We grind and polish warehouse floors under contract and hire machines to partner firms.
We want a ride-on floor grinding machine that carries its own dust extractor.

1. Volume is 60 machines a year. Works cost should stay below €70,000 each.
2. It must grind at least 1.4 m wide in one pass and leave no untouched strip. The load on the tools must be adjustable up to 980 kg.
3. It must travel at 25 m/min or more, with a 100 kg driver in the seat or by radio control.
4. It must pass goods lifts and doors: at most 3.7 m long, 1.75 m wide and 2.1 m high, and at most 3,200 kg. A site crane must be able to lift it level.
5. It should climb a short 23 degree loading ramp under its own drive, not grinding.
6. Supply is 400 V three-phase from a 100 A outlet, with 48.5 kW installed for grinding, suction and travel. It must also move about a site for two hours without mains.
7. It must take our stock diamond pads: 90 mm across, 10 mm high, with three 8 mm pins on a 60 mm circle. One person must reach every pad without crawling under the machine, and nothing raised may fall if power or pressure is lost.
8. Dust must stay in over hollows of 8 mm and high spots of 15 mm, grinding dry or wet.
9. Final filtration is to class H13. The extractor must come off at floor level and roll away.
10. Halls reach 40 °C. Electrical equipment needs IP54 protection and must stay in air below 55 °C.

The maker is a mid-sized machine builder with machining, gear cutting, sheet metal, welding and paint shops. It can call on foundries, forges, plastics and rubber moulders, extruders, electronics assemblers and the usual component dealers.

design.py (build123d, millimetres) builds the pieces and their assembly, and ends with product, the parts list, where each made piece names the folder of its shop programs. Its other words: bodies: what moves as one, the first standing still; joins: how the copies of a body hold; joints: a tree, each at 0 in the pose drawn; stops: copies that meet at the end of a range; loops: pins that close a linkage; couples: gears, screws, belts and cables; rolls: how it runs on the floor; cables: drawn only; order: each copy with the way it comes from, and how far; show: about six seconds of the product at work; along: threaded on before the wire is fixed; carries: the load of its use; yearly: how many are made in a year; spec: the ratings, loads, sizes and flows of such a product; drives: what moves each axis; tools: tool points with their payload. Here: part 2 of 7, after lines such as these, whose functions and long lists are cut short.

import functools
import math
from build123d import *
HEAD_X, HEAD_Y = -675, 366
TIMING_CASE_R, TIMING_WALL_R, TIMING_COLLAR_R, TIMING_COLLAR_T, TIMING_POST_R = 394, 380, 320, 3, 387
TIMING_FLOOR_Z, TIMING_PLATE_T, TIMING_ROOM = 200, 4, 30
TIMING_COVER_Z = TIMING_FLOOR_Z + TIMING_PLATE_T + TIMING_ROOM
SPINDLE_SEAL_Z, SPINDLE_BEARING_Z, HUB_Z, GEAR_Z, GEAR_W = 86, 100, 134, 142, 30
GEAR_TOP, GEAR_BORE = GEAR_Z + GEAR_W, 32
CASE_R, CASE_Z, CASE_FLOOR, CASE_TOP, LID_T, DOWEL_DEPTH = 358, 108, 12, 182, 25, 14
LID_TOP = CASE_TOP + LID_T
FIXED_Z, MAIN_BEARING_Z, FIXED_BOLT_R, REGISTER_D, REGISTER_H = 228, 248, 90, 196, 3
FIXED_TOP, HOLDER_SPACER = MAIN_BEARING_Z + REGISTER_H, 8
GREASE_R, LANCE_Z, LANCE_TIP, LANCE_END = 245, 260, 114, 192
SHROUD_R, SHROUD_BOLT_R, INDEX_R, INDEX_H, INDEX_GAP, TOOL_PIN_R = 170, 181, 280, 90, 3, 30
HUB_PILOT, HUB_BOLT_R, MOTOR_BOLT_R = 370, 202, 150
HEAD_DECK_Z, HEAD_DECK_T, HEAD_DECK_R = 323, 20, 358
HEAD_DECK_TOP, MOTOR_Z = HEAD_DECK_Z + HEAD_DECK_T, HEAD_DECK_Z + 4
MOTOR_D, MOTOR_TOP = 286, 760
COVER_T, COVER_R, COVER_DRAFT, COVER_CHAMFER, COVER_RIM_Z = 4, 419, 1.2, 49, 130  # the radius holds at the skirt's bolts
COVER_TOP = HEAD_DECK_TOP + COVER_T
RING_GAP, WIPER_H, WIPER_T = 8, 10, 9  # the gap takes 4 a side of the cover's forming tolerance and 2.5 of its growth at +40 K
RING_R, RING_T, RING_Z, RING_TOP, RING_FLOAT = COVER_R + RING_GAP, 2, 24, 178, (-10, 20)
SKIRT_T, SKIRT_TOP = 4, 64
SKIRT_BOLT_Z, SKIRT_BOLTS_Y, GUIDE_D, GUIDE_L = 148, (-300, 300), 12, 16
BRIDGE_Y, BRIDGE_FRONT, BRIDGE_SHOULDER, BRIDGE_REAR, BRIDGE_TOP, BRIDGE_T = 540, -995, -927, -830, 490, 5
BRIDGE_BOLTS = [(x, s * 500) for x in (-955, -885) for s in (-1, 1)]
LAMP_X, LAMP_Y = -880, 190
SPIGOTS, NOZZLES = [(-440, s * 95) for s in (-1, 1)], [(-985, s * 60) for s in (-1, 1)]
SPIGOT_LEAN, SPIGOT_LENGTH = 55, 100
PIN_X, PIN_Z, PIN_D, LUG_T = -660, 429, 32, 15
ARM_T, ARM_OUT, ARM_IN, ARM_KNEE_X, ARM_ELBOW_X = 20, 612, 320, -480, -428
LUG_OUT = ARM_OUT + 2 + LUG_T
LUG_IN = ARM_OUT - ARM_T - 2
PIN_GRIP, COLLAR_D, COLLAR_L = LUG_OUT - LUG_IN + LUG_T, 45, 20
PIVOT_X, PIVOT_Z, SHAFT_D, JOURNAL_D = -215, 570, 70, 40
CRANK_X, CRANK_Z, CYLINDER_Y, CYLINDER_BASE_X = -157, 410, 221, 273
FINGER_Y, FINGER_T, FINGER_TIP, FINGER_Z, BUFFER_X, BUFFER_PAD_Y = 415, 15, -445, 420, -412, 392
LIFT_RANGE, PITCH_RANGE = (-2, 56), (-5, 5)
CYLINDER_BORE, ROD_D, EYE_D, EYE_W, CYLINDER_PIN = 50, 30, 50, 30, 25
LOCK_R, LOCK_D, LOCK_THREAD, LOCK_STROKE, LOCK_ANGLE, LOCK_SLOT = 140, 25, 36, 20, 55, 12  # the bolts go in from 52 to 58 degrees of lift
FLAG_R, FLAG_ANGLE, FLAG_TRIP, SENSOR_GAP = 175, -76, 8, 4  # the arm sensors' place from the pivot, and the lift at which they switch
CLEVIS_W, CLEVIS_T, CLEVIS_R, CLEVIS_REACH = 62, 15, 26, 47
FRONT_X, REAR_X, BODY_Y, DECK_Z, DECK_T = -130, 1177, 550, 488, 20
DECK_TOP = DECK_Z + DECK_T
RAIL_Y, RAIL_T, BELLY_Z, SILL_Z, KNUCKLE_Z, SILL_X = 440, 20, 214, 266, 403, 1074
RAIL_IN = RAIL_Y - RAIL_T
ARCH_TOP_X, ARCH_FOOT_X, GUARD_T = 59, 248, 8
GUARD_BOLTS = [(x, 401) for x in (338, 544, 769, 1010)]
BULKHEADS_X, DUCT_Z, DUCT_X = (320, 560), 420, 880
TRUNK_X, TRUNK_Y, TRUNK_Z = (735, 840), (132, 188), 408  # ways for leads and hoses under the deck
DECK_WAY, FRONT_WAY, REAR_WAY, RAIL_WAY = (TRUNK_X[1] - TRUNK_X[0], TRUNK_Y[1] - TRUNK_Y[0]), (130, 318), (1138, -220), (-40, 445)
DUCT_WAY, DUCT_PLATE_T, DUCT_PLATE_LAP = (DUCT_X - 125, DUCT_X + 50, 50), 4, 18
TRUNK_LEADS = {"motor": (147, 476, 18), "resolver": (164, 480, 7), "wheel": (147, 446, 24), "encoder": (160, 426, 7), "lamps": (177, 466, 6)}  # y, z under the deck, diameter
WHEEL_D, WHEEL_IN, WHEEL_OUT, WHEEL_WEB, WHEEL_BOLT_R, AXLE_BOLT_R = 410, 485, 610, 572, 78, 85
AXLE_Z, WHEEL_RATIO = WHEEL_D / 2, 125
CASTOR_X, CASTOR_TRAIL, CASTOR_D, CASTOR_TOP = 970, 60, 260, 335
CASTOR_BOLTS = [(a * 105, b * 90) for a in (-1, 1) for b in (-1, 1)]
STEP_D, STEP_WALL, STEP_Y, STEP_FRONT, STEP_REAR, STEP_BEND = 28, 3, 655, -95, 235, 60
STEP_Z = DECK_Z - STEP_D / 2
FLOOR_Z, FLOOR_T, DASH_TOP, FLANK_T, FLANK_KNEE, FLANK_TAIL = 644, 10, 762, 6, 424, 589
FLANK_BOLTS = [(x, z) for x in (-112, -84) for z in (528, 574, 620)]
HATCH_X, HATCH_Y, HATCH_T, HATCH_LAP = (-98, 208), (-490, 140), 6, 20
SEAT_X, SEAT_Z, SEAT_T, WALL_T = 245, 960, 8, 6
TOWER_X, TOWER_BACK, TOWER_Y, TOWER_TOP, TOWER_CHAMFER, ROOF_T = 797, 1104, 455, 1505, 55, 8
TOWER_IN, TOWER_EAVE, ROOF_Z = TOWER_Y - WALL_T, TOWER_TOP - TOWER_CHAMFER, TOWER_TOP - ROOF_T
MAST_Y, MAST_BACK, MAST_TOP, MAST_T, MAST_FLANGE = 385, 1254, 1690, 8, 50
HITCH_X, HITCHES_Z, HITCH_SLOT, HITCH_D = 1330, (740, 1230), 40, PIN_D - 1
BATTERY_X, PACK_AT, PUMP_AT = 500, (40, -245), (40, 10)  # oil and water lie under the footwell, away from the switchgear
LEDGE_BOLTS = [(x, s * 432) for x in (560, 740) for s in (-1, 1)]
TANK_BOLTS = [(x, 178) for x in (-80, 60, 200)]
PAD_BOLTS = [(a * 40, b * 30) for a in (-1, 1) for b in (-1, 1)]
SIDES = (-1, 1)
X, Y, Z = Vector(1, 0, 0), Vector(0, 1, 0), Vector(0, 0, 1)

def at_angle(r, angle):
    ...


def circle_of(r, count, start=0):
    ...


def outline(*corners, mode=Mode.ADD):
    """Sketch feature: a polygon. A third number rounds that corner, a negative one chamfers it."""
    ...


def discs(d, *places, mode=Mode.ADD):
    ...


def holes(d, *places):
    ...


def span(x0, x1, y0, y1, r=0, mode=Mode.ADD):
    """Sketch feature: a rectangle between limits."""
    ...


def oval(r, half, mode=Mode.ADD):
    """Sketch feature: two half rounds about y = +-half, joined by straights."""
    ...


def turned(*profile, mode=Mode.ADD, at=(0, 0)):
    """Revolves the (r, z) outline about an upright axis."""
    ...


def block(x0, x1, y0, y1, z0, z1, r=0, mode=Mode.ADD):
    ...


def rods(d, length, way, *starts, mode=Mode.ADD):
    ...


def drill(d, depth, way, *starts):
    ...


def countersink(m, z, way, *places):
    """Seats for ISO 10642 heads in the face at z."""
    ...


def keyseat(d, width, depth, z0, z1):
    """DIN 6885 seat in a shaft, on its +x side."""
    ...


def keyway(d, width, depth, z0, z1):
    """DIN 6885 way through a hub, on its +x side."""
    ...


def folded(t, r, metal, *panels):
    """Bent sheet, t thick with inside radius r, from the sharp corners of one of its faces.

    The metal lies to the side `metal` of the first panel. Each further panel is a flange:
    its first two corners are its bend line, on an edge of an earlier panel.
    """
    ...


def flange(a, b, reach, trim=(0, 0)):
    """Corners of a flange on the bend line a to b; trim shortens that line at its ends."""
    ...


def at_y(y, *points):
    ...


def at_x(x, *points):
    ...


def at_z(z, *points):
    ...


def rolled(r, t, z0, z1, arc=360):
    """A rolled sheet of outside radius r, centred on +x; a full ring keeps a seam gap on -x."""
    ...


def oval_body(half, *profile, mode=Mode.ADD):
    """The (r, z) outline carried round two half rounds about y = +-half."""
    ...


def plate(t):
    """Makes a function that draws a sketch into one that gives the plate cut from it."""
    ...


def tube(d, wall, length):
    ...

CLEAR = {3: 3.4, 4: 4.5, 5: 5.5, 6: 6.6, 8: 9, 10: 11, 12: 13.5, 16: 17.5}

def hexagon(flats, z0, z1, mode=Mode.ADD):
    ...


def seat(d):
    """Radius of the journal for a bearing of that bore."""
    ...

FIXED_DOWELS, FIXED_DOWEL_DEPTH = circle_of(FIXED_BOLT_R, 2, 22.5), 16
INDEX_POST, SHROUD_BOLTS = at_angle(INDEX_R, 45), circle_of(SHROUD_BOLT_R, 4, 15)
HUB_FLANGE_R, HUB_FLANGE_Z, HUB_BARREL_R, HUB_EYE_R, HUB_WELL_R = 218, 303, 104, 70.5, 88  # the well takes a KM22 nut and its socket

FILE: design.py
def make_motor_hub():
    shoulder, register = MAIN_BEARING_Z + 40, REGISTER_D / 2 - 0.04
    with BuildPart() as hub:
        turned((75, MAIN_BEARING_Z, -1), (register, MAIN_BEARING_Z, -0.5), (register, FIXED_TOP + 1), (HUB_BARREL_R, FIXED_TOP + 1, -0.5), (HUB_BARREL_R, HUB_FLANGE_Z),
               (HUB_FLANGE_R, HUB_FLANGE_Z, -1), (HUB_FLANGE_R, HEAD_DECK_Z, -0.5), (HUB_PILOT / 2 - 0.2, HEAD_DECK_Z),
               (HUB_PILOT / 2 - 0.2, MOTOR_Z, -1), (125, MOTOR_Z, -0.5), (125, MOTOR_Z - 6), (HUB_WELL_R, MOTOR_Z - 6, -0.5),
               (HUB_WELL_R, shoulder + 6), (HUB_EYE_R, shoulder + 6, -0.5), (HUB_EYE_R, shoulder), (75, shoulder))  # FF300 motor flange, spigot 250
        drill(12, 24, Z, *at_z(HUB_FLANGE_Z, *circle_of(HUB_BOLT_R, 6)))
        drill(16, 24, Z, *at_z(HUB_FLANGE_Z, *circle_of(MOTOR_BOLT_R, 4)))
        drill(8, 20, Z, *at_z(MAIN_BEARING_Z, *circle_of(FIXED_BOLT_R, 8)))
        drill(6, 12, Z, *at_z(HUB_FLANGE_Z, *SHROUD_BOLTS))
        for place in FIXED_DOWELS:
            turned((0, MAIN_BEARING_Z), (4, MAIN_BEARING_Z), (4, MAIN_BEARING_Z + FIXED_DOWEL_DEPTH), (0, MAIN_BEARING_Z + FIXED_DOWEL_DEPTH + 2.4), at=place, mode=Mode.SUBTRACT)
    return hub.part


def make_gear_shroud():
    """Keeps the grinding dust from the fixed gear and its pinions, and holds their 0.5 kg of adhesive gear grease."""
    with BuildPart() as shroud:
        rolled(SHROUD_R, 2, LID_TOP + 2, HUB_FLANGE_Z - 3)
        drill(8.2, 4, -X, (SHROUD_R + 1, 0, LANCE_Z))
    return shroud.part


def make_grease_lance():
    """Lays fresh grease on the fixed gear's teeth, from a nipple on the head deck; z = 0 is the shroud's outside."""
    with BuildPart() as lance:
        turned((2, LANCE_TIP - SHROUD_R), (4, LANCE_TIP - SHROUD_R, -0.5), (4, 0), (6, 0), (6, LANCE_END - SHROUD_R, -1), (2, LANCE_END - SHROUD_R))
    return lance.part


@plate(3)
def make_shroud_flange():
    Circle(SHROUD_BOLT_R + 10)
    Circle(SHROUD_R - 4, mode=Mode.SUBTRACT)
    holes(CLEAR[6], *SHROUD_BOLTS)


def v_ring(seat_r, face_z, way):
    """Stretched over its seat and 8 high as fitted, its lip on the face at face_z; free, it is a tenth smaller and 10.5 high"""
    with BuildPart() as ring:
        turned(*[(seat_r + r, face_z + way * z) for r, z in ((0, 2.2), (6, 0), (6.5, 0), (6.5, 1), (2, 3), (6.5, 3.5), (6.5, 8), (0, 8))])
    return ring.part


def make_v_ring():
    return v_ring(SHROUD_R, LID_TOP, 1)


def make_carrier_seal():
    """Turns with the lid, under the timing case's floor, and flings grit and slurry off."""
    return v_ring(CASE_R, TIMING_FLOOR_Z, -1)


HEAD_AXES = [(0, s * HEAD_Y) for s in SIDES]
TIMING_POSTS = [(x, s * (y + HEAD_Y)) for s in SIDES for x, y in circle_of(TIMING_POST_R, 6)]
GREASE_TUBE_D, GREASE_TUBE_Z = 16, TIMING_COVER_Z - 5


def make_timing_collar():
    """Hangs the timing case from the head deck, and shuts hub, index sensor and fixed gear off from the dust; the suction ports lie outside it."""
    with BuildPart() as collar:
        rolled(TIMING_COLLAR_R, TIMING_COLLAR_T, TIMING_COVER_Z + TIMING_PLATE_T, HEAD_DECK_Z)
    return collar.part


@plate(TIMING_PLATE_T)
def make_timing_cover():
    discs(2 * TIMING_CASE_R, *HEAD_AXES)
    holes(2 * (TIMING_COLLAR_R - 8), *HEAD_AXES)
    holes(5, *TIMING_POSTS)
    holes(GREASE_TUBE_D + 0.4, (0, 0))


def make_timing_wall():
    """Round one timing ring; the two walls meet on each side of the mesh."""
    with BuildPart() as wall:
        rolled(TIMING_WALL_R, 2, TIMING_COVER_Z - TIMING_ROOM, TIMING_COVER_Z, 360 - 2 * math.degrees(math.acos(HEAD_Y / TIMING_WALL_R)))
    return wall.part


@plate(TIMING_PLATE_T)
def make_timing_floor():
    """Goes onto the walls with silicone sealant; the carrier seals run on its bare underside, which slurry must not rust."""
    discs(2 * TIMING_CASE_R, *HEAD_AXES)
    holes(2 * (CASE_R + 3), *HEAD_AXES)
    holes(CLEAR[5], *TIMING_POSTS)


def make_grease_tube():
    """From the middle nipple of the head deck down to the mesh of the timing rings, which hold 0.4 kg of adhesive gear grease."""
    return tube(GREASE_TUBE_D, 3, HEAD_DECK_Z - GREASE_TUBE_Z)


INDEX_SENSORS, SENSOR_BOLT = [(HEAD_X, s * (HEAD_Y - INDEX_R)) for s in SIDES], 20


def make_index_sensor():
    """Sees the carrier's post pass once a turn; z = 0 is the top of the deck."""
    face = LID_TOP + INDEX_H + INDEX_GAP - HEAD_DECK_TOP
    with BuildPart() as sensor:
        turned((0, face), (9, face, -1), (9, 20, -1), (0, 20))
        block(-12, SENSOR_BOLT + 8, -12, 12, 0, 6, 6)
        drill(CLEAR[6], 6, Z, (SENSOR_BOLT, 0, 0))
    return sensor.part


# ---------------------------------------------------------------- head assembly

def make_grinding_motor():
    """Ribbed case on an FF300 flange, the terminal box toward +x."""
    core, top = 130, MOTOR_Z + 18
    with BuildPart() as motor:
        turned((24.1, MOTOR_Z - 5), (124.97, MOTOR_Z - 5, -1), (124.97, MOTOR_Z), (175, MOTOR_Z), (175, top, -2), (core, top), (core, MOTOR_TOP - 2), (0, MOTOR_TOP - 2),
               (0, MOTOR_TOP - 60), (70, MOTOR_TOP - 60), (70, top + 20), (24.1, top + 20))
        with BuildSketch(Plane.XY.offset(top)):
            for angle in range(0, 360, 90):
                for offset, width in ((0, 44), (-17, 9), (17, 9), (-29, 16), (29, 16)):
                    with Locations(Rot(0, 0, angle + offset)):
                        span(core - 5, MOTOR_D / 2 - 1, -width / 2, width / 2)
        extrude(amount=MOTOR_TOP - top)
        block(core, 195, -45, 45, 615, 700, 6)
        rods(36, 16, X, (195, -18, 650))  # latched power plug
        rods(20, 16, X, (195, 24, 650))  # resolver plug
        drill(CLEAR[16], 18, Z, *at_z(MOTOR_Z, *circle_of(MOTOR_BOLT_R, 4, 45)))
    return motor.part


def make_grinding_rotor():
    foot, groove = GEAR_Z - 7, GEAR_Z - 2.85
    with BuildPart() as rotor:
        turned((0, foot), (20.99, foot, -1), (20.99, groove), (19.75, groove), (19.75, GEAR_Z - 1), (20.99, GEAR_Z - 1), (20.99, GEAR_TOP + 1), (24, GEAR_TOP + 1), (24, MOTOR_Z + 38.1),
               (69.9, MOTOR_Z + 38.1), (69.9, MOTOR_TOP - 60.1), (0, MOTOR_TOP - 60.1))
        keyseat(42, 12, 5, GEAR_Z + 1, GEAR_Z + 29)
    return rotor.part


def on_head(*places):
    return [(x - HEAD_X, y) for x, y in places]


HUB_BOLTS = [(x, y + s * HEAD_Y) for s in SIDES for x, y in circle_of(HUB_BOLT_R, 6)]
COVER_BOLTS, GREASE_POINTS = [(340, s * 300) for s in SIDES], [(-GREASE_R, s * HEAD_Y) for s in SIDES] + [(0, 0)]


def make_head_deck():
    with BuildPart() as deck:
        with BuildSketch():
            oval(HEAD_DECK_R, HEAD_Y)
            holes(HUB_PILOT, (0, -HEAD_Y), (0, HEAD_Y))
            holes(CLEAR[12], *HUB_BOLTS)
            holes(54, *on_head(*SPIGOTS))
            holes(16, *on_head(*NOZZLES))
            holes(10, *on_head(*BRIDGE_BOLTS))
            holes(8, *COVER_BOLTS)
            holes(18.5, *on_head(*INDEX_SENSORS))
            holes(6, *GREASE_POINTS, *[(x + SENSOR_BOLT, y) for x, y in on_head(*INDEX_SENSORS)])
        extrude(amount=HEAD_DECK_T)
        countersink(12, HEAD_DECK_T, -1, *HUB_BOLTS)
    return deck.part


@plate(LUG_T)
def make_head_lug():
    foot = HEAD_DECK_TOP - PIN_Z
    outline((-62, foot), (70, foot), (38, 12), (-39, 8))
    Circle(40)
    holes(PIN_D, (0, 0))


STOP_X = (-62, -36)  # from the pin
ARM_NOSE, ARM_HEEL = -48, -40


@plate(ARM_T)
def make_pitch_stop():
    """Block between the lugs that meets the arm's nose when the head pitches up."""
    foot, turn = HEAD_DECK_TOP - PIN_Z, math.radians(PITCH_RANGE[1])
    meets = lambda x: (ARM_HEEL + x * math.sin(turn)) / math.cos(turn)
    outline((STOP_X[0], foot), (STOP_X[1], foot), (STOP_X[1], meets(STOP_X[1])), (STOP_X[0], meets(STOP_X[0])))


def make_dust_spigot():
    """Its foot is mitred, so that it leans aft."""
    with BuildPart() as spigot:
        with BuildSketch(Plane.XY.offset(SPIGOT_LENGTH)):
            Circle(60.3 / 2)
            Circle(60.3 / 2 - 2.9, mode=Mode.SUBTRACT)
        extrude(amount=-2 * SPIGOT_LENGTH)
        split(bisect_by=Plane.XY.rotated((0, -SPIGOT_LEAN, 0)))
    return spigot.part


def cover_shell():
    """The head cover as formed, before its openings are cut."""
    knee, inset = COVER_TOP - COVER_CHAMFER, COVER_T * math.tan(math.pi / 8)
    rim_r, knee_r = (COVER_R - (z - SKIRT_BOLT_Z) * math.tan(math.radians(COVER_DRAFT)) for z in (COVER_RIM_Z, knee))
    top_r = knee_r - COVER_CHAMFER
    with BuildPart() as shell:
        oval_body(HEAD_Y, (0, HEAD_DECK_TOP), (top_r - inset, HEAD_DECK_TOP, 6), (knee_r - COVER_T, knee - inset, 6), (rim_r - COVER_T, COVER_RIM_Z),
                  (rim_r, COVER_RIM_Z), (knee_r, knee, 6 + COVER_T), (top_r, COVER_TOP, 6 + COVER_T), (0, COVER_TOP))
    return shell.part


def make_head_cover():
    with BuildPart() as cover:
        add(cover_shell())
        with BuildSketch(Plane.XY.offset(HEAD_DECK_TOP)):
            discs(356, (0, -HEAD_Y), (0, HEAD_Y))
            for x, y in on_head(*SPIGOTS):
                span(x - 60, x + 108, y - 38, y + 38, 30)
            discs(30, *on_head(*NOZZLES), *GREASE_POINTS)
            for x, y in on_head(*INDEX_SENSORS):
                span(x - 16, x + SENSOR_BOLT + 12, y - 16, y + 16, 8)
            discs(CLEAR[10], *on_head(*BRIDGE_BOLTS))
            discs(CLEAR[8], *COVER_BOLTS)
            for s in SIDES:
                span(PIN_X - HEAD_X - 72, PIN_X - HEAD_X + 80, s * (LUG_IN - LUG_T - COLLAR_L - 4), s * (LUG_OUT + 10), 8)
        extrude(amount=COVER_T, mode=Mode.SUBTRACT)
        for s in SIDES:
            drill(CLEAR[6], 12, -s * X, *[(s * (COVER_R + 2), y, SKIRT_BOLT_Z) for y in SKIRT_BOLTS_Y])
    return cover.part


def half_band(r, t, z0, z1, gap):
    """Feature: the +y half of a band round the head, of inside radius r."""
    with BuildSketch(Plane.XY.offset(z0)) as plan:
        oval(r + t, HEAD_Y)
        oval(r, HEAD_Y, Mode.SUBTRACT)
        span(-500, 500, -900, gap / 2, mode=Mode.SUBTRACT)
    extrude(plan.sketch, z1 - z0)


def make_skirt_ring():
    """One half of the steel ring that guards the discs. It stands on its lip and floats on four guides: down into hollows, up over bumps and as the tools wear."""
    guide_z = SKIRT_BOLT_Z + (RING_R + RING_T / 2 - COVER_R) * math.tan(math.radians(COVER_DRAFT))
    with BuildPart() as ring:
        half_band(RING_R, RING_T, RING_Z, RING_TOP, 0.1)
        with BuildSketch(Plane.YZ):
            with Locations((SKIRT_BOLTS_Y[1], guide_z - sum(RING_FLOAT) / 2)):
                SlotOverall(RING_FLOAT[1] - RING_FLOAT[0] + GUIDE_D, GUIDE_D + 0.6, rotation=90)
        extrude(amount=500, both=True, mode=Mode.SUBTRACT)
    return ring.part


def make_skirt():
    """One half of the rubber lip, bonded all round inside the ring; it rests on the floor."""
    with BuildPart() as skirt:
        half_band(RING_R - SKIRT_T, SKIRT_T, 0, SKIRT_TOP, 0.5)
    return skirt.part


def make_skirt_wiper():
    """One half of the pile strip between ring and cover: it lets the extractor's air in and keeps grit from coming out."""
    with BuildPart() as wiper:
        half_band(RING_R - WIPER_T, WIPER_T, RING_TOP - WIPER_H, RING_TOP, 0.5)
    return wiper.part


def make_skirt_guide():
    with BuildPart() as guide:
        turned((3.2, 0), (GUIDE_D / 2, 0, -0.3), (GUIDE_D / 2, GUIDE_L - 2), (10, GUIDE_L - 2), (10, GUIDE_L, -0.5), (3.2, GUIDE_L))
    return guide.part


@plate(6)
def make_nut_strip():
    RectangleRounded(660, 30, 4)
    holes(6, *[(y, 0) for y in SKIRT_BOLTS_Y])


LAMP_BOLTS = [(LAMP_X, y + s * 20) for y in (-LAMP_Y, 0, LAMP_Y) for s in SIDES]


def make_lamp_bridge():
    top = at_z(BRIDGE_TOP, (BRIDGE_SHOULDER, -BRIDGE_Y), (BRIDGE_REAR, -BRIDGE_Y), (BRIDGE_REAR, BRIDGE_Y), (BRIDGE_SHOULDER, BRIDGE_Y))
    legs = [at_y(s * BRIDGE_Y, (BRIDGE_SHOULDER, BRIDGE_TOP), (BRIDGE_REAR, BRIDGE_TOP), (BRIDGE_REAR, COVER_TOP), (BRIDGE_FRONT, COVER_TOP), (BRIDGE_FRONT, COVER_TOP + 10), (BRIDGE_SHOULDER, BRIDGE_TOP - 10)) for s in SIDES]
    feet = [flange(leg[2], leg[3], -s * 60 * Y) for s, leg in zip(SIDES, legs)]
    with BuildPart() as bridge:
        folded(BRIDGE_T, BRIDGE_T, -Z, top, *legs, *feet)
        drill(CLEAR[10], BRIDGE_T, Z, *at_z(COVER_TOP, *BRIDGE_BOLTS))
        drill(CLEAR[5], BRIDGE_T, -Z, *at_z(BRIDGE_TOP, *LAMP_BOLTS))
    return bridge.part


def make_work_lamp():
    """Hangs under z = 0 and shines toward -x."""
    with BuildPart() as lamp:
        block(-30, 30, -55, 55, -62, 0, 6)
        block(-33, -30, -47, 47, -56, -8)
        drill(5, 12, -Z, (0, -20, 0), (0, 20, 0))
    return lamp.part


def make_camera():
    with BuildPart() as camera:
        block(-20, 20, -28, 28, -40, 0, 5)
        rods(24, 8, -X, (-20, 0, -20))
        drill(5, 12, -Z, (0, -20, 0), (0, 20, 0))
    return camera.part


def make_nozzle():
    with BuildPart() as nozzle:
        turned((1, -22), (5, -22), (8, -18), (8, 0), (5, 0), (5, 34, -1), (3, 34), (3, -14), (1, -16))
        hexagon(21, 0, 14)
        drill(6, 14, Z, (0, 0, 0))
    return nozzle.part


# ---------------------------------------------------------------- lift arms

def make_arm(s):
    """Cranked arm that passes behind the motor; s is its side."""
    out, inner, nose, heel = s * ARM_OUT, s * ARM_IN, PIN_X + ARM_NOSE, PIN_Z + ARM_HEEL
    knee, elbow, tail = (450, 606), (490, 640), PIVOT_X + 62
    fore = at_y(out, (ARM_KNEE_X, knee[0]), (ARM_KNEE_X, knee[1]), (ARM_KNEE_X - 52, knee[1]), (nose + 8, 500), (nose, 470), (nose, heel), (PIN_X + 45, heel), (ARM_KNEE_X - 52, knee[0]))
    slant = Vector(ARM_ELBOW_X - ARM_KNEE_X, inner - out).normalized()
    on = lambda x, y, run, z: Vector(x, y, z) + slant * run
    middle = [on(ARM_KNEE_X, out, 0, knee[0]), on(ARM_KNEE_X, out, 0, knee[1]), on(ARM_KNEE_X, out, 52, knee[1]), on(ARM_ELBOW_X, inner, -36, elbow[1]), on(ARM_ELBOW_X, inner, 0, elbow[1]),
              on(ARM_ELBOW_X, inner, 0, elbow[0]), on(ARM_ELBOW_X, inner, -36, elbow[0]), on(ARM_KNEE_X, out, 52, knee[0])]
    aft = at_y(inner, (ARM_ELBOW_X, elbow[0]), (ARM_ELBOW_X, elbow[1]), (tail - 36, elbow[1]), (tail, PIVOT_Z + 28), (tail, PIVOT_Z - 28), (tail - 40, elbow[0] + 14), (ARM_ELBOW_X + 36, elbow[0]))
    with BuildPart() as arm:
        folded(ARM_T, 40, -s * Y, fore, middle, aft)
        drill(PIN_D, ARM_T, -s * Y, (PIN_X, out, PIN_Z))
        drill(16, ARM_T, -s * Y, (-585, out, 540))
        drill(SHAFT_D + 0.3, ARM_T, -s * Y, (PIVOT_X, inner, PIVOT_Z))
    return arm.part


def make_left_arm():
    return make_arm(-1)


def make_right_arm():
    return make_arm(1)


SHAFT_END = RAIL_IN - 1


def make_cross_shaft():
    end = RAIL_Y + 42
    with BuildPart() as shaft:
        turned((0, -end), (JOURNAL_D / 2 - 0.02, -end, -1.5), (JOURNAL_D / 2 - 0.02, -SHAFT_END), (SHAFT_D / 2, -SHAFT_END, -1), (SHAFT_D / 2, SHAFT_END, -1), (JOURNAL_D / 2 - 0.02, SHAFT_END), (JOURNAL_D / 2 - 0.02, end, -1.5), (0, end))
    return shaft.part


@plate(CLEVIS_T)
def make_crank():
    x, z = CRANK_X - PIVOT_X, CRANK_Z - PIVOT_Z
    outline((57, 10), (-48, -30), (x - 22, z - 13), (x + 25, z + 4))
    Circle(58)
    discs(2 * CLEVIS_R, (x, z))
    holes(SHAFT_D + 0.3, (0, 0))
    holes(CYLINDER_PIN, (x, z))


@plate(FINGER_T)
def make_stop_finger():
    """Its heel is the arm sensor's flag, and its slot takes the lock bolt anywhere in the last 10 mm of the cylinders' stroke.

    One bolt alone bears the head and both cylinders' full pull, 57 kN: 350 MPa of bending in the hardened bolt, 150 MPa on the slot's end.
    """
    tip, low, edge = FINGER_TIP - PIVOT_X, FINGER_Z - PIVOT_Z, FLAG_ANGLE + FLAG_TRIP
    outline((55, 0), (-55, 0), (-85, low + 44, 25), (tip, low + 44, 4), (tip, low), (tip + 66, low),
            (*at_angle(FLAG_R + 25, -100), 40), (*at_angle(FLAG_R + 25, edge), 6), (*at_angle(FLAG_R - 25, edge), 20))
    Circle(55)
    holes(SHAFT_D + 0.3, (0, 0))
    with Locations((0, -LOCK_R)):
        SlotCenterToCenter(LOCK_SLOT, LOCK_D + 4, mode=Mode.SUBTRACT)


@plate(10)
def make_buffer_pad():
    RectangleRounded(60, 62, 4)
    holes(10, (0, -12))


PIVOT_BOLTS, PIVOT_BEARING_Z = [at_angle(48, a) for a in (-90, 30, 150)], 22
NIPPLE_AT = (0, 38, PIVOT_BEARING_Z)
LOCK_AT, ARM_SENSOR_AT = ((PIVOT_X + x, PIVOT_Z + z) for x, z in (at_angle(LOCK_R, -90 - LOCK_ANGLE), at_angle(FLAG_R, FLAG_ANGLE)))


def make_pivot_housing():
    """Its pilot goes into the rail from outside; seat and circlip groove for a GE40 spherical bearing, which takes up the weldments' distortion."""
    floor, clip = PIVOT_BEARING_Z - 11, PIVOT_BEARING_Z + 11
    with BuildPart() as housing:
        turned((26, -RAIL_T + 2, -0.5), (31.9, -RAIL_T + 2, -1), (31.9, 0), (60, 0, -0.5), (60, 12, -1), (NIPPLE_AT[1], 12), (NIPPLE_AT[1], 42, -1), (31, 42, -1),
               (31, clip + 2.15), (32.5, clip + 2.15), (32.5, clip), (31, clip), (31, floor), (26, floor))
        drill(CLEAR[10], 12, Z, *at_z(0, *PIVOT_BOLTS))
        drill(6, 9, -Y, NIPPLE_AT)
    return housing.part


def make_pivot_inner_ring():
    with BuildPart() as ring:
        Sphere(26.5)
        Cylinder(27, 28, mode=Mode.INTERSECT)
        Hole(JOURNAL_D / 2)
    return ring.part


def make_pivot_outer_ring():
    with BuildPart() as ring:
        turned((0, -11), (31, -11, -1), (31, 11, -1), (0, 11))
        Sphere(26.54, mode=Mode.SUBTRACT)
    return ring.part


def make_pivot_sleeve():
    """From the shaft's shoulder to the bearing."""
    low, high = -RAIL_T - 0.5, PIVOT_BEARING_Z - 14
    with BuildPart() as sleeve:
        turned((JOURNAL_D / 2 + 0.1, low, -1), (24, low, -0.5), (24, high, -0.5), (JOURNAL_D / 2 + 0.1, high, -0.5))
    return sleeve.part


LOCK_NOSE, LOCK_TOP, LOCK_PLUG = FINGER_Y + 2 - RAIL_Y, 40, (-32, 26)


def make_lock_body():
    """Indexing plunger that locks the raised arms for a tool change; its switch is closed only while the bolt is drawn back. z = 0 is the rail's outer face."""
    with BuildPart() as body:
        turned((0, LOCK_NOSE), (LOCK_THREAD / 2, LOCK_NOSE, -1), (LOCK_THREAD / 2, LOCK_TOP, -1), (0, LOCK_TOP))
        hexagon(46, 0, 12)
        rods(12, 16, Y, (0, *LOCK_PLUG))
        drill(LOCK_D + 0.1, LOCK_TOP - LOCK_NOSE, Z, (0, 0, LOCK_NOSE))
        drill(LOCK_D + 4, LOCK_STROKE + 4, -Z, (0, 0, LOCK_TOP - 4))
    return body.part


def make_lock_bolt():
    """Drawn back, in its rest notch."""
    r, collar, knob = LOCK_D / 2, LOCK_TOP - 8, LOCK_TOP + 1 + LOCK_STROKE
    with BuildPart() as bolt:
        turned((0, LOCK_NOSE), (r, LOCK_NOSE, -1.5), (r, collar), (r + 1.8, collar), (r + 1.8, collar + 4), (r, collar + 4), (r, knob), (16, knob), (16, knob + 6), (22, knob + 10), (22, knob + 20, 4), (0, knob + 20))
    return bolt.part


def make_pull_pin():
    """Its head lies above z = 0; the ring pin goes through it and the collar."""
    r, tip = PIN_D / 2 - 0.15, -PIN_GRIP - COLLAR_L - 2
    with BuildPart() as pin:
        turned((0, tip), (r, tip, -2.5), (r, 0), (PIN_D / 2 + 3, 0), (PIN_D / 2 + 3, 5, -1), (0, 5))
        drill(8.5, 2 * PIN_D, Y, (0, -PIN_D, -PIN_GRIP - COLLAR_L / 2 + 1.15))  # wide enough for the ring pin's ball; its far wall bears on that pin
    return pin.part


def make_hitch_pin():
    """With a knob to draw it by, and a taper that finds the carriage's slot; its collar is on the post."""
    r, tip = HITCH_D / 2, -PIN_GRIP - COLLAR_L - 14
    with BuildPart() as pin:
        turned((0, tip), (r - 5, tip), (r, tip + 14), (r, 0), (PIN_D / 2 + 3, 0), (PIN_D / 2 + 3, 4), (10, 4), (10, 18), (PIN_D / 2 + 3, 18), (PIN_D / 2 + 3, 24, -1), (0, 24))
        drill(8.5, 2 * PIN_D, Y, (0, -PIN_D, -COLLAR_L / 2 + 1.15))
    return pin.part


def make_pin_collar():
    with BuildPart() as collar:
        turned((PIN_D / 2, 0, -1), (COLLAR_D / 2, 0), (COLLAR_D / 2, COLLAR_L, -1), (PIN_D / 2, COLLAR_L, -0.5))
        drill(6.3, 2 * COLLAR_D, Y, (0, -COLLAR_D, COLLAR_L / 2))
    return collar.part


def make_cylinder_pin():
    """With a DIN 471 groove."""
    r, grip, groove = CYLINDER_PIN / 2 - 0.04, CLEVIS_W, 23.9 / 2
    with BuildPart() as pin:
        turned((0, -grip - 6), (r, -grip - 6, -1), (r, -grip - 1.6), (groove, -grip - 1.6), (groove, -grip - 0.3), (r, -grip - 0.3), (r, 0), (15.5, 0), (15.5, 5, -1), (0, 5))
    return pin.part


# ---------------------------------------------------------------- chassis

BATTERY_BOLTS = [(BATTERY_X + a * 150, b * 345) for a in SIDES for b in SIDES]
PACK_BOLTS = [(PACK_AT[0] + a * 112, PACK_AT[1] + b * 18) for a in SIDES for b in SIDES]
PUMP_BOLTS = [(PUMP_AT[0] + a * 50, PUMP_AT[1]) for a in SIDES]

STEP_BOLTS = [(STEP_FRONT, y) for y in (-520, -475)]
DUCT_PLATE_BOLTS = [(x, s * (DUCT_WAY[2] + DUCT_PLATE_LAP / 2)) for x in (DUCT_WAY[0] + 5, DUCT_WAY[1] + 5) for s in SIDES]
TRUNK_MIDDLE, ENTRY_H, ENTRY_EAR = sum(TRUNK_Y) / 2, 38, 4
ENTRY_BOLTS = [(sum(TRUNK_X) / 2, TRUNK_MIDDLE + s * 46) for s in SIDES]


@plate(DECK_T)
def make_deck():
    half = [(FRONT_X, BODY_Y), (REAR_X, BODY_Y), (REAR_X, MAST_Y + 10), (MAST_BACK + 10, MAST_Y + 10, 6)]
    outline(*half, *[(p[0], -p[1], *p[2:]) for p in half[::-1]])
    span(*DUCT_WAY[:2], -DUCT_WAY[2], DUCT_WAY[2], 20, Mode.SUBTRACT)  # the suction hose's elbow goes down through this
    for s in SIDES:
        span(*TRUNK_X, s * TRUNK_Y[0], s * TRUNK_Y[1], 10, Mode.SUBTRACT)
        span(FRONT_WAY[0], FRONT_WAY[0] + DECK_WAY[0], s * FRONT_WAY[1] - DECK_WAY[1] / 2, s * FRONT_WAY[1] + DECK_WAY[1] / 2, 10, Mode.SUBTRACT)
    span(REAR_WAY[0] - DECK_WAY[1] / 2, REAR_WAY[0] + DECK_WAY[1] / 2, REAR_WAY[1], REAR_WAY[1] + DECK_WAY[0], 10, Mode.SUBTRACT)
    holes(10, *BATTERY_BOLTS)
    holes(8, *PACK_BOLTS, *STEP_BOLTS)
    holes(6, *PUMP_BOLTS, *DUCT_PLATE_BOLTS, *[(x, s * y) for x, y in ENTRY_BOLTS for s in SIDES])


@plate(DUCT_PLATE_T)
def make_duct_plate():
    """Shuts the deck's slot, on sealant. The hose is clamped on its elbow before it is let down."""
    span(DUCT_WAY[0] - DUCT_PLATE_LAP, DUCT_WAY[1] + DUCT_PLATE_LAP, -DUCT_WAY[2] - DUCT_PLATE_LAP, DUCT_WAY[2] + DUCT_PLATE_LAP, 8)
    holes(76.4, (DUCT_X, 0))
    holes(CLEAR[6], *DUCT_PLATE_BOLTS)


def trunk_x(z):
    """Where the lead that runs at that height comes through the deck."""
    return TRUNK_X[0] + 46 + 0.85 * (DECK_Z - z)


def make_cable_entry(s):
    """Split frame over a way in the deck, with a rubber insert round each lead; z = 0 is the deck."""
    with BuildPart() as entry:
        block(TRUNK_X[0] - 9, TRUNK_X[1] + 9, s * (TRUNK_Y[0] - 9), s * (TRUNK_Y[1] + 9), 0, ENTRY_H, 14)
        block(ENTRY_BOLTS[0][0] - 12, ENTRY_BOLTS[0][0] + 12, s * (ENTRY_BOLTS[0][1] - 9), s * (ENTRY_BOLTS[1][1] + 9), 0, ENTRY_EAR, 6)
        block(TRUNK_X[0] - 3, TRUNK_X[1] + 3, s * (TRUNK_Y[0] - 3), s * (TRUNK_Y[1] + 3), 0, ENTRY_H - 8, 10, Mode.SUBTRACT)
        drill(CLEAR[6], ENTRY_EAR, Z, *[(x, s * y, 0) for x, y in ENTRY_BOLTS])
        for name, (y, z, d) in TRUNK_LEADS.items():
            if s > 0 or name != "lamps":
                drill(d, 8, -Z, (trunk_x(z), s * y, ENTRY_H))
    return entry.part


def make_left_entry():
    return make_cable_entry(-1)


def make_right_entry():
    return make_cable_entry(1)


def rear_slope(z):
    """x of the chassis's slanted tail at that height."""
    return SILL_X + (REAR_X - SILL_X) * (z - SILL_Z) / (KNUCKLE_Z - SILL_Z)


def arch_slope(z):
    return ARCH_FOOT_X + (ARCH_TOP_X - ARCH_FOOT_X) * (z - SILL_Z) / (DECK_Z - SILL_Z)


AXLE_BOLTS = circle_of(AXLE_BOLT_R, 6)


@plate(RAIL_T)
def make_rail():
    inset = GUARD_T + 2.1
    outline((FRONT_X - 1, DECK_Z), (REAR_X - GUARD_T, DECK_Z), (REAR_X - GUARD_T, KNUCKLE_Z + 2.8, 12), (rear_slope(BELLY_Z) - inset, BELLY_Z), (190, BELLY_Z, 30), (88, AXLE_Z - 70), (-112, AXLE_Z), (-150, 350, 60),
            (LOCK_AT[0] - 40, LOCK_AT[1] - 28, 30), (LOCK_AT[0] - 40, LOCK_AT[1] + 30, 30), (PIVOT_X - 66, PIVOT_Z + 45, 12), (PIVOT_X + 66, PIVOT_Z + 45, 12), (FRONT_X - 1, DECK_TOP + 10))
    discs(224, (0, AXLE_Z))
    holes(110.3, (0, AXLE_Z))
    holes(CLEAR[12], *[(x, z + AXLE_Z) for x, z in AXLE_BOLTS])
    holes(64, (PIVOT_X, PIVOT_Z))
    holes(LOCK_THREAD, LOCK_AT)
    holes(18, ARM_SENSOR_AT)
    holes(22, RAIL_WAY)
    span(PIVOT_X - 22, PIVOT_X + 22, PIVOT_Z, PIVOT_Z + 60, mode=Mode.SUBTRACT)  # the cross shaft drops in here
    holes(10, *[(PIVOT_X + x, PIVOT_Z + z) for x, z in PIVOT_BOLTS])


@plate(20)
def make_bulkhead():
    span(-RAIL_IN, RAIL_IN, BELLY_Z, DECK_Z)
    holes(92, (0, DUCT_Z))
    holes(8, (-65, DUCT_Z), (65, DUCT_Z))
    for s in SIDES:
        outline(*[(s * y, z, 10 * (z < DECK_Z)) for y, z in zip((*TRUNK_Y, *TRUNK_Y[::-1]), (TRUNK_Z, TRUNK_Z, DECK_Z, DECK_Z))], mode=Mode.SUBTRACT)


@plate(25)
def make_belly_plate():
    span(BULKHEADS_X[0] + 20, BULKHEADS_X[1], -RAIL_IN, RAIL_IN)
    span(BULKHEADS_X[0] + 45, BULKHEADS_X[1] - 25, -140, 140, 50, Mode.SUBTRACT)  # hand hole under the suction hose's clamp


@plate(25)
def make_castor_plate():
    span(BULKHEADS_X[1] + 20, CASTOR_X + 135, -RAIL_IN, RAIL_IN)
    holes(12, *[(CASTOR_X + x, y) for x, y in CASTOR_BOLTS])


@plate(CLEVIS_T)
def make_cylinder_lug():
    outline((CLEVIS_REACH, -32), (CLEVIS_REACH, 32), (0, CLEVIS_R), (0, -CLEVIS_R))
    Circle(CLEVIS_R)
    holes(CYLINDER_PIN, (0, 0))


def make_tail_plate():
    y, low = BODY_Y - GUARD_T - 0.5, BELLY_Z + 22
    slope = lambda y, z: (rear_slope(z), y, z)
    cheeks = [[slope(s * y, KNUCKLE_Z), slope(s * (RAIL_IN - 30), KNUCKLE_Z), slope(s * (RAIL_IN - 30), BELLY_Z + 1), slope(s * RAIL_IN, BELLY_Z + 1), slope(s * (RAIL_Y + 14), low - 4), slope(s * y, SILL_Z + 14)] for s in SIDES]
    with BuildPart() as tail:
        folded(GUARD_T, 10, -X, at_x(REAR_X, (-y, KNUCKLE_Z), (y, KNUCKLE_Z), (y, DECK_Z), (-y, DECK_Z)), *cheeks)
    return tail.part


ARCH_LENGTH = math.hypot(ARCH_FOOT_X - ARCH_TOP_X, DECK_Z - SILL_Z)


@plate(GUARD_T)
def make_arch_plate():
    span(16, ARCH_LENGTH - 10, 0, BODY_Y - GUARD_T - 0.5 - RAIL_Y)


def make_guard_post():
    long = BODY_Y - GUARD_T - RAIL_Y
    with BuildPart() as post:
        turned((0, 0), (15, 0, -1), (15, long, -1), (0, long))
        drill(10, 22, -Z, (0, 0, long))
    return post.part


STEP_PAD_BOLT = (STEP_REAR + 42, STEP_Z - 6)


def make_guard(s):
    y, low, keel = s * BODY_Y, BELLY_Z + 4, s * (RAIL_Y + 5)
    face = at_y(y, (ARCH_TOP_X, DECK_Z - 0.5), (ARCH_FOOT_X, SILL_Z), (SILL_X, SILL_Z), (REAR_X, KNUCKLE_Z), (REAR_X, DECK_Z - 0.5))
    with BuildPart() as guard:
        folded(GUARD_T, 10, -s * Y, face, [face[1], face[2], (rear_slope(low), keel, low), (arch_slope(low), keel, low)])
        drill(CLEAR[10], GUARD_T, -s * Y, *at_y(y, *GUARD_BOLTS))
        if s < 0:
            drill(8, GUARD_T, Y, *at_y(y, STEP_PAD_BOLT))
    return guard.part


def make_left_guard():
    return make_guard(-1)


def make_right_guard():
    return make_guard(1)


STEP_ENDS = (-455, -BODY_Y - 10)


def make_step_tube():
    with BuildPart() as step:
        with BuildLine() as path:
            FilletPolyline((STEP_FRONT, STEP_ENDS[0]), (STEP_FRONT, -STEP_Y), (STEP_REAR, -STEP_Y), (STEP_REAR, STEP_ENDS[1]), radius=STEP_BEND)
        with BuildSketch(Plane((STEP_FRONT, STEP_ENDS[0], 0), z_dir=-Y)):
            Circle(STEP_D / 2)
            Circle(STEP_D / 2 - STEP_WALL, mode=Mode.SUBTRACT)
        sweep(path=path.line)
        drill(CLEAR[8], STEP_D, Z, *at_z(-STEP_D / 2, *STEP_BOLTS))
    return step.part


def make_step_plug():
    """Fills the tube where its screws clamp it."""
    r = STEP_D / 2 - STEP_WALL - 0.15
    with BuildPart() as plug:
        turned((0, 0), (r, 0, -1), (r, 85, -1), (0, 85))
        drill(CLEAR[8], STEP_D, Y, *[(0, -STEP_D / 2, STEP_ENDS[0] - y) for _, y in STEP_BOLTS])
    return plug.part


@plate(10)
def make_step_pad():
    span(STEP_REAR - 26, STEP_REAR + 60, STEP_Z - 26, STEP_Z + 18, 3)
    holes(CLEAR[8], STEP_PAD_BOLT)


@plate(4)
def make_step_tread():
    r = STEP_D / 2 + 0.2
    outline((STEP_FRONT + r, -BODY_Y - 14), (STEP_FRONT + r, -STEP_Y + r, STEP_BEND - r), (STEP_REAR - r, -STEP_Y + r, STEP_BEND - r), (STEP_REAR - r, -BODY_Y - 14))
    holes(14, *[(x, y) for x in range(-35, 190, 35) for y in (-585, -618)])


# ---------------------------------------------------------------- wheel drives: z is the distance from the centre plane

AXLE_BEARING_Y, REDUCER_END, AXLE_END = 470, 234, 322
AXLE_KEYSEAT = (48, 14, 5.5, AXLE_END + 4, AXLE_END + 104)


def make_axle_housing():
    end, clip = 541, AXLE_BEARING_Y + 55
    with BuildPart() as housing:
        turned((40, RAIL_Y - 10, -0.5), (55, RAIL_Y - 10, -1), (55, RAIL_Y), (100, RAIL_Y, -0.5), (100, RAIL_Y + 16, -1), (58, RAIL_Y + 16), (58, end, -1), (45, end, -1), (45, clip + 3.15), (46.75, clip + 3.15),
               (46.75, clip), (45, clip), (45, AXLE_BEARING_Y), (40, AXLE_BEARING_Y))
        drill(CLEAR[12], 16, Z, *at_z(RAIL_Y, *AXLE_BOLTS))
    return housing.part


def make_axle():
    collar, thread = AXLE_BEARING_Y + 55, AXLE_BEARING_Y - 14
    with BuildPart() as axle:
        turned((0, AXLE_END), (23.98, AXLE_END, -1.5), (23.98, thread), (25, thread, -0.9), (25, AXLE_BEARING_Y - 2), (23.8, AXLE_BEARING_Y - 2), (23.8, AXLE_BEARING_Y + 1), (seat(50), AXLE_BEARING_Y + 1), (seat(50), collar),
               (30, collar, -0.5), (30, WHEEL_WEB - 20, -1), (25, WHEEL_WEB - 20), (25, WHEEL_WEB + 8, -1), (0, WHEEL_WEB + 8))
        keyseat(*AXLE_KEYSEAT)
    return axle.part


WHEEL_BOLTS = circle_of(WHEEL_BOLT_R, 3, 90)


@plate(20)
def make_hub_disc():
    Circle(98)
    holes(50.3, (0, 0))
    holes(16, *WHEEL_BOLTS)
    with PolarLocations(AXLE_BOLT_R + 10, len(AXLE_BOLTS)):  # the axle screws pass through these
        SlotCenterToCenter(20, 22, mode=Mode.SUBTRACT)


def make_wheel():
    """Solid rubber on a steel disc rim, with two ribs round its wall; it centres on the end of the axle."""
    r, out = WHEEL_D / 2, WHEEL_OUT
    with BuildPart() as wheel:
        turned((25.1, WHEEL_WEB), (112, WHEEL_WEB, 8), (122, WHEEL_IN + 10), (135, WHEEL_IN + 2, 6), (152, WHEEL_IN + 8, 10), (170, WHEEL_IN, 10), (r, WHEEL_IN, 14), (r, out, 14), (183, out, 6), (174, out - 7, 6),
               (163, out, 8), (150, out - 2, 8), (141, out - 11, 5), (132, out - 7, 5), (116, WHEEL_WEB + 10, 8), (25.1, WHEEL_WEB + 10))
        drill(CLEAR[16], 10, Z, *at_z(WHEEL_WEB, *WHEEL_BOLTS))
    return wheel.part


@plate(3)
def make_hub_cap():
    Circle(97)
    holes(CLEAR[16], *WHEEL_BOLTS)


WHEEL_BOLT_FLATS, WHEEL_BOLT_HEAD = 22, (52, 70)


def make_wheel_bolt():
    low, top = WHEEL_BOLT_HEAD
    with BuildPart() as bolt:
        turned((0, -32), (8, -32, -1.2), (8, -6), (6.5, -6), (6.5, 0), (13, 0, -0.5), (13, 6, -1), (8, 6), (8, low), (13, low, -2), (13, top, -3), (0, top))
        for s in SIDES:  # spanner flats for 200 Nm
            block(-13, 13, s * WHEEL_BOLT_FLATS / 2, s * 14, low, top, mode=Mode.SUBTRACT)
    return bolt.part


MOTOR_BOLTS = circle_of(72.5, 4, 45)


def make_reducer_case():
    with BuildPart() as case:
        turned((36.1, RAIL_IN + 9), (55, RAIL_IN + 9, -1), (55, RAIL_IN), (100, RAIL_IN), (100, RAIL_IN - 24, -2), (90, RAIL_IN - 24), (90, REDUCER_END + 50, -6), (82, REDUCER_END + 50), (82, REDUCER_END, -2),
               (55, REDUCER_END), (55, REDUCER_END + 5), (17.1, REDUCER_END + 5), (17.1, REDUCER_END + 10), (22.1, REDUCER_END + 10), (22.1, REDUCER_END + 64), (60, REDUCER_END + 64), (60, AXLE_END - 8), (36.1, AXLE_END - 8))
        drill(12, 24, -Z, *at_z(RAIL_IN, *AXLE_BOLTS))
        drill(8, 20, Z, *at_z(REDUCER_END, *MOTOR_BOLTS))
    return case.part


def make_reducer_output():
    with BuildPart() as output:
        turned((0, REDUCER_END + 64.1), (59.9, REDUCER_END + 64.1), (59.9, AXLE_END - 8.1), (36, AXLE_END - 8.1), (36, RAIL_IN + 9), (24, RAIL_IN + 9, -1), (24, AXLE_END - 1), (0, AXLE_END - 1))
        keyway(48, 14, 3.8, AXLE_END - 1, RAIL_IN + 9)
    return output.part


def make_reducer_input():
    with BuildPart() as sun:
        turned((11, REDUCER_END + 6), (17, REDUCER_END + 6), (17, REDUCER_END + 10.1), (22, REDUCER_END + 10.1), (22, REDUCER_END + 63.8), (0, REDUCER_END + 63.8), (0, REDUCER_END + 56), (11, REDUCER_END + 56))
        keyway(22, 6, 2.8, REDUCER_END + 6, REDUCER_END + 56)
    return sun.part


def make_wheel_motor():
    """130 mm servo motor with spring brake and encoder behind it."""
    with BuildPart() as motor:
        block(-65, 65, -65, 65, REDUCER_END - 12, REDUCER_END, 8)
        with BuildSketch(Plane.XY.offset(60)):
            outline(*[(a * 65, b * 65, -41) for a, b in ((1, 1), (-1, 1), (-1, -1), (1, -1))])
        extrude(amount=REDUCER_END - 72)
        turned((0, 22), (48, 22, -3), (48, 60), (0, 60))
        rods(109.95, 4, Z, (0, 0, REDUCER_END))
        rods(46, 25, Y, (0, 65, 165))  # power plug M40
        rods(18, 25, Y, (0, 65, 125))  # encoder plug
        for z in (60, 168):
            with BuildSketch(Plane.XY.offset(z)):  # foot
                span(-90, 90, -90, -30, 3)
                span(-66, 66, -62, 0, mode=Mode.SUBTRACT)
            extrude(amount=28)
            drill(11, 180, X, (-90, -76, z + 14), (-90, -54, z + 14))
        for s in SIDES:
            for y in (-76, -42):
                block(s * 87 - 3, s * 87 + 3, y, y + 8, 88, 168)
        drill(CLEAR[8], 12, -Z, *at_z(REDUCER_END, *MOTOR_BOLTS))
        turned((0, 80), (35, 80), (35, REDUCER_END - 20), (11.1, REDUCER_END - 20), (11.1, REDUCER_END + 4), (0, REDUCER_END + 4), mode=Mode.SUBTRACT)
    return motor.part


def make_wheel_rotor():
    with BuildPart() as rotor:
        turned((0, 80.1), (34.9, 80.1), (34.9, REDUCER_END - 20.1), (11, REDUCER_END - 20.1), (11, REDUCER_END + 55, -1), (0, REDUCER_END + 55))
        block(0, 13.5, -3, 3, REDUCER_END + 14, REDUCER_END + 50)  # its key
    return rotor.part


# ---------------------------------------------------------------- castors: z = 0 is the face they bolt to, the wheel trails at +x

CASTOR_AXLE = (CASTOR_TRAIL, CASTOR_D / 2 - CASTOR_TOP)


def castor_top(length, width, t, race, high, bolt, places):
    with BuildPart() as top:
        block(-length / 2, length / 2, -width / 2, width / 2, -t, 0, 8)
        turned((0, -t), (race / 4, -t), (race / 4, -t - high / 2), (race / 2 - 4, -t - high / 2), (race / 2 - 4, -t - high + 2), (0, -t - high + 2))
        drill(CLEAR[bolt], t, -Z, *at_z(0, *places))
    return top.part


def castor_race(t, race, high):
    """The turning half of the swivel bearing."""
    turned((race / 4 + 0.05, -t - 0.5), (race / 2, -t - 0.5, -1), (race / 2, -t - high), (0, -t - high), (0, -t - high + 1.95), (race / 2 - 3.95, -t - high + 1.95), (race / 2 - 3.95, -t - high / 2 + 0.05), (race / 4 + 0.05, -t - high / 2 + 0.05))


def make_rear_castor_top():
    return castor_top(250, 220, 14, 150, 36, 12, CASTOR_BOLTS)


def make_rear_castor_fork():
    """Yoke, trailing arms and rubber spring."""
    x, z = CASTOR_AXLE
    with BuildPart() as fork:
        castor_race(14, 150, 36)
        block(x - 235, 60, -74, 74, -66, -50, 6)
        for s in SIDES:
            with BuildSketch(Plane.XZ.offset(-s * 68)):
                outline((x - 235, -66), (x - 90, -66), (x - 155, -150, 10), (x - 165, -222, 18), (x - 235, -222, 18))
            extrude(amount=6, both=True)
            with BuildSketch(Plane.XZ.offset(-s * 56)):
                outline((x - 270, -150, 10), (x - 40, z + 36), (x + 32, z + 30, 26), (x + 32, z - 30, 26), (x - 200, -218), (x - 270, -195, 10))
            extrude(amount=6, both=True)
            with Locations(Plane((x, s * 62, z), z_dir=s * Y)):
                Cylinder(27, 4, align=(Align.CENTER, Align.CENTER, Align.MIN))
            rods(40, 22, s * Y, (x, s * 62, z))
            rods(30, 10, s * Y, (x - 200, s * 74, -190))
        block(x - 268, x - 190, -50, 50, -162, -152)
        rods(64, 86, Z, (x - 222, 0, -152))
        rods(25, 124, Y, (x, -62, z))
    return fork.part


def make_rear_castor_rim():
    with BuildPart() as rim:
        turned((12.55, -49.7), (32, -49.7), (36, -22, 5), (54, -22, 5), (60, -43), (66, -43), (66, 43), (60, 43), (54, 22, 5), (36, 22, 5), (32, 49.7), (12.55, 49.7))
    return rim.part


def make_rear_castor_tyre():
    with BuildPart() as tyre:
        turned((66, -45), (CASTOR_D / 2, -45, 8), (CASTOR_D / 2, 45, 8), (66, 45))
    return tyre.part


SMALL_AXLE = (30, -78)


def make_small_castor_top():
    return castor_top(100, 85, 3, 64, 12, 8, PAD_BOLTS)


def make_small_castor_fork():
    x, z = SMALL_AXLE
    with BuildPart() as fork:
        castor_race(3, 64, 12)
        block(-26, 34, -24.5, 24.5, -18, -15)
        for s in SIDES:
            with BuildSketch(Plane.XZ.offset(-s * 23.25)):
                outline((-26, -18), (34, -18), (x + 16, -40, 10), (x + 14, z - 14, 12), (x - 12, z - 14, 12), (-20, -42, 20))
            extrude(amount=1.25, both=True)
            rods(17, 6, s * Y, (x, s * 24.5, z))
        rods(10, 49, Y, (x, -24.5, z))
        with BuildSketch(Plane.XZ):  # brake pedal
            outline((33, -22), (64, -22), (94, -32), (93, -35), (63, -25), (33, -25))
        extrude(amount=22.5, both=True)
    return fork.part


def make_small_castor_rim():
    with BuildPart() as rim:
        turned((5.05, -21.8), (11, -21.8), (12, -10), (33, -10), (36, -15), (36, 15), (33, 10), (12, 10), (11, 21.8), (5.05, 21.8))
    return rim.part


def make_small_castor_tyre():
    with BuildPart() as tyre:
        turned((36, -16), (50, -16, 8), (50, 16, 8), (36, 16))
    return tyre.part


# ---------------------------------------------------------------- cab, tower and mast

DASH_T = 6
SEAT_WAY, SENSOR_TAIL = (375, 585), 16
FOOTWELL_LEADS = {"pack": (8, 8, 12), "valves": (-8, 8, 10), "pump": (-12, -6, 6), "left": (0, -12, 6), "right": (12, -6, 6)}  # off the grommet's middle, and diameter


def make_front_wall():
    y, high = BODY_Y - FLANK_T, FLOOR_Z - FLOOR_T - 1
    face = at_x(FRONT_X, (-y, DECK_TOP), (y, DECK_TOP), (y, DASH_TOP), (-y, DASH_TOP))
    with BuildPart() as wall:
        folded(DASH_T, DASH_T, X, face, *[flange((FRONT_X, s * y, DECK_TOP), (FRONT_X, s * y, high), 64 * X) for s in SIDES])
        for s in SIDES:
            drill(6, DASH_T, -s * Y, *at_y(s * y, *FLANK_BOLTS))
    return wall.part


def make_arm_sensor():
    """Looks through the rail at the flat of the stop finger's heel, at one gap from -2 to 8 degrees of lift; z = 0 is the rail's outer face."""
    face = FINGER_Y + SENSOR_GAP - RAIL_Y
    with BuildPart() as sensor:
        turned((0, face), (9, face, -1), (9, SENSOR_TAIL, -1), (0, SENSOR_TAIL))
        hexagon(24, 0, 4)
    return sensor.part


@plate(FLANK_T)
def make_left_flank():
    outline((FRONT_X, DECK_TOP), (FLANK_TAIL, DECK_TOP), (FLANK_KNEE, FLOOR_Z), (-29, FLOOR_Z), (-119, DASH_TOP), (FRONT_X, DASH_TOP))
    holes(CLEAR[6], *FLANK_BOLTS)


@plate(FLANK_T)
def make_right_flank():
    outline((FRONT_X, DECK_TOP), (FLANK_TAIL, DECK_TOP), (FLANK_KNEE, FLOOR_Z), (FRONT_X, FLOOR_Z))
    holes(CLEAR[6], *FLANK_BOLTS)


TANK_OUTLET = (150, 260)
HATCH_BOLTS = [(x, y + s * HATCH_LAP / 2) for x in (-50, 160) for s, y in zip(SIDES, HATCH_Y)]


@plate(FLOOR_T)
def make_footwell_floor():
    span(FRONT_X + DASH_T + 1, SEAT_X, -BODY_Y + FLANK_T, TOWER_IN)
    span(FRONT_X, FRONT_X + 66, -BODY_Y, -BODY_Y + 18, mode=Mode.SUBTRACT)
    holes(5, *TANK_BOLTS)
    holes(36, TANK_OUTLET)
    span(*HATCH_X, *HATCH_Y, 12, Mode.SUBTRACT)
    holes(6, *HATCH_BOLTS)


@plate(HATCH_T)
def make_floor_hatch():
    """Over the power pack and the water pump."""
    span(HATCH_X[0] - HATCH_LAP, HATCH_X[1] + HATCH_LAP, HATCH_Y[0] - HATCH_LAP, HATCH_Y[1] + HATCH_LAP, 12)
    holes(CLEAR[6], *HATCH_BOLTS)
    holes(25, (HATCH_X[1] - 30, sum(HATCH_Y) / 2))  # for a finger


@plate(WALL_T)
def make_seat_front():
    span(-TOWER_IN, TOWER_IN, DECK_TOP, SEAT_Z - SEAT_T)
    holes(50, SEAT_WAY)  # leads of the power pack, the water pump, the arm sensors and the locks


@plate(20)
def make_seat_ledge():
    span(SEAT_X + 15, TOWER_X - 15, -17, 17)
    holes(8, *[(x, 0) for x, y in LEDGE_BOLTS if y > 0])
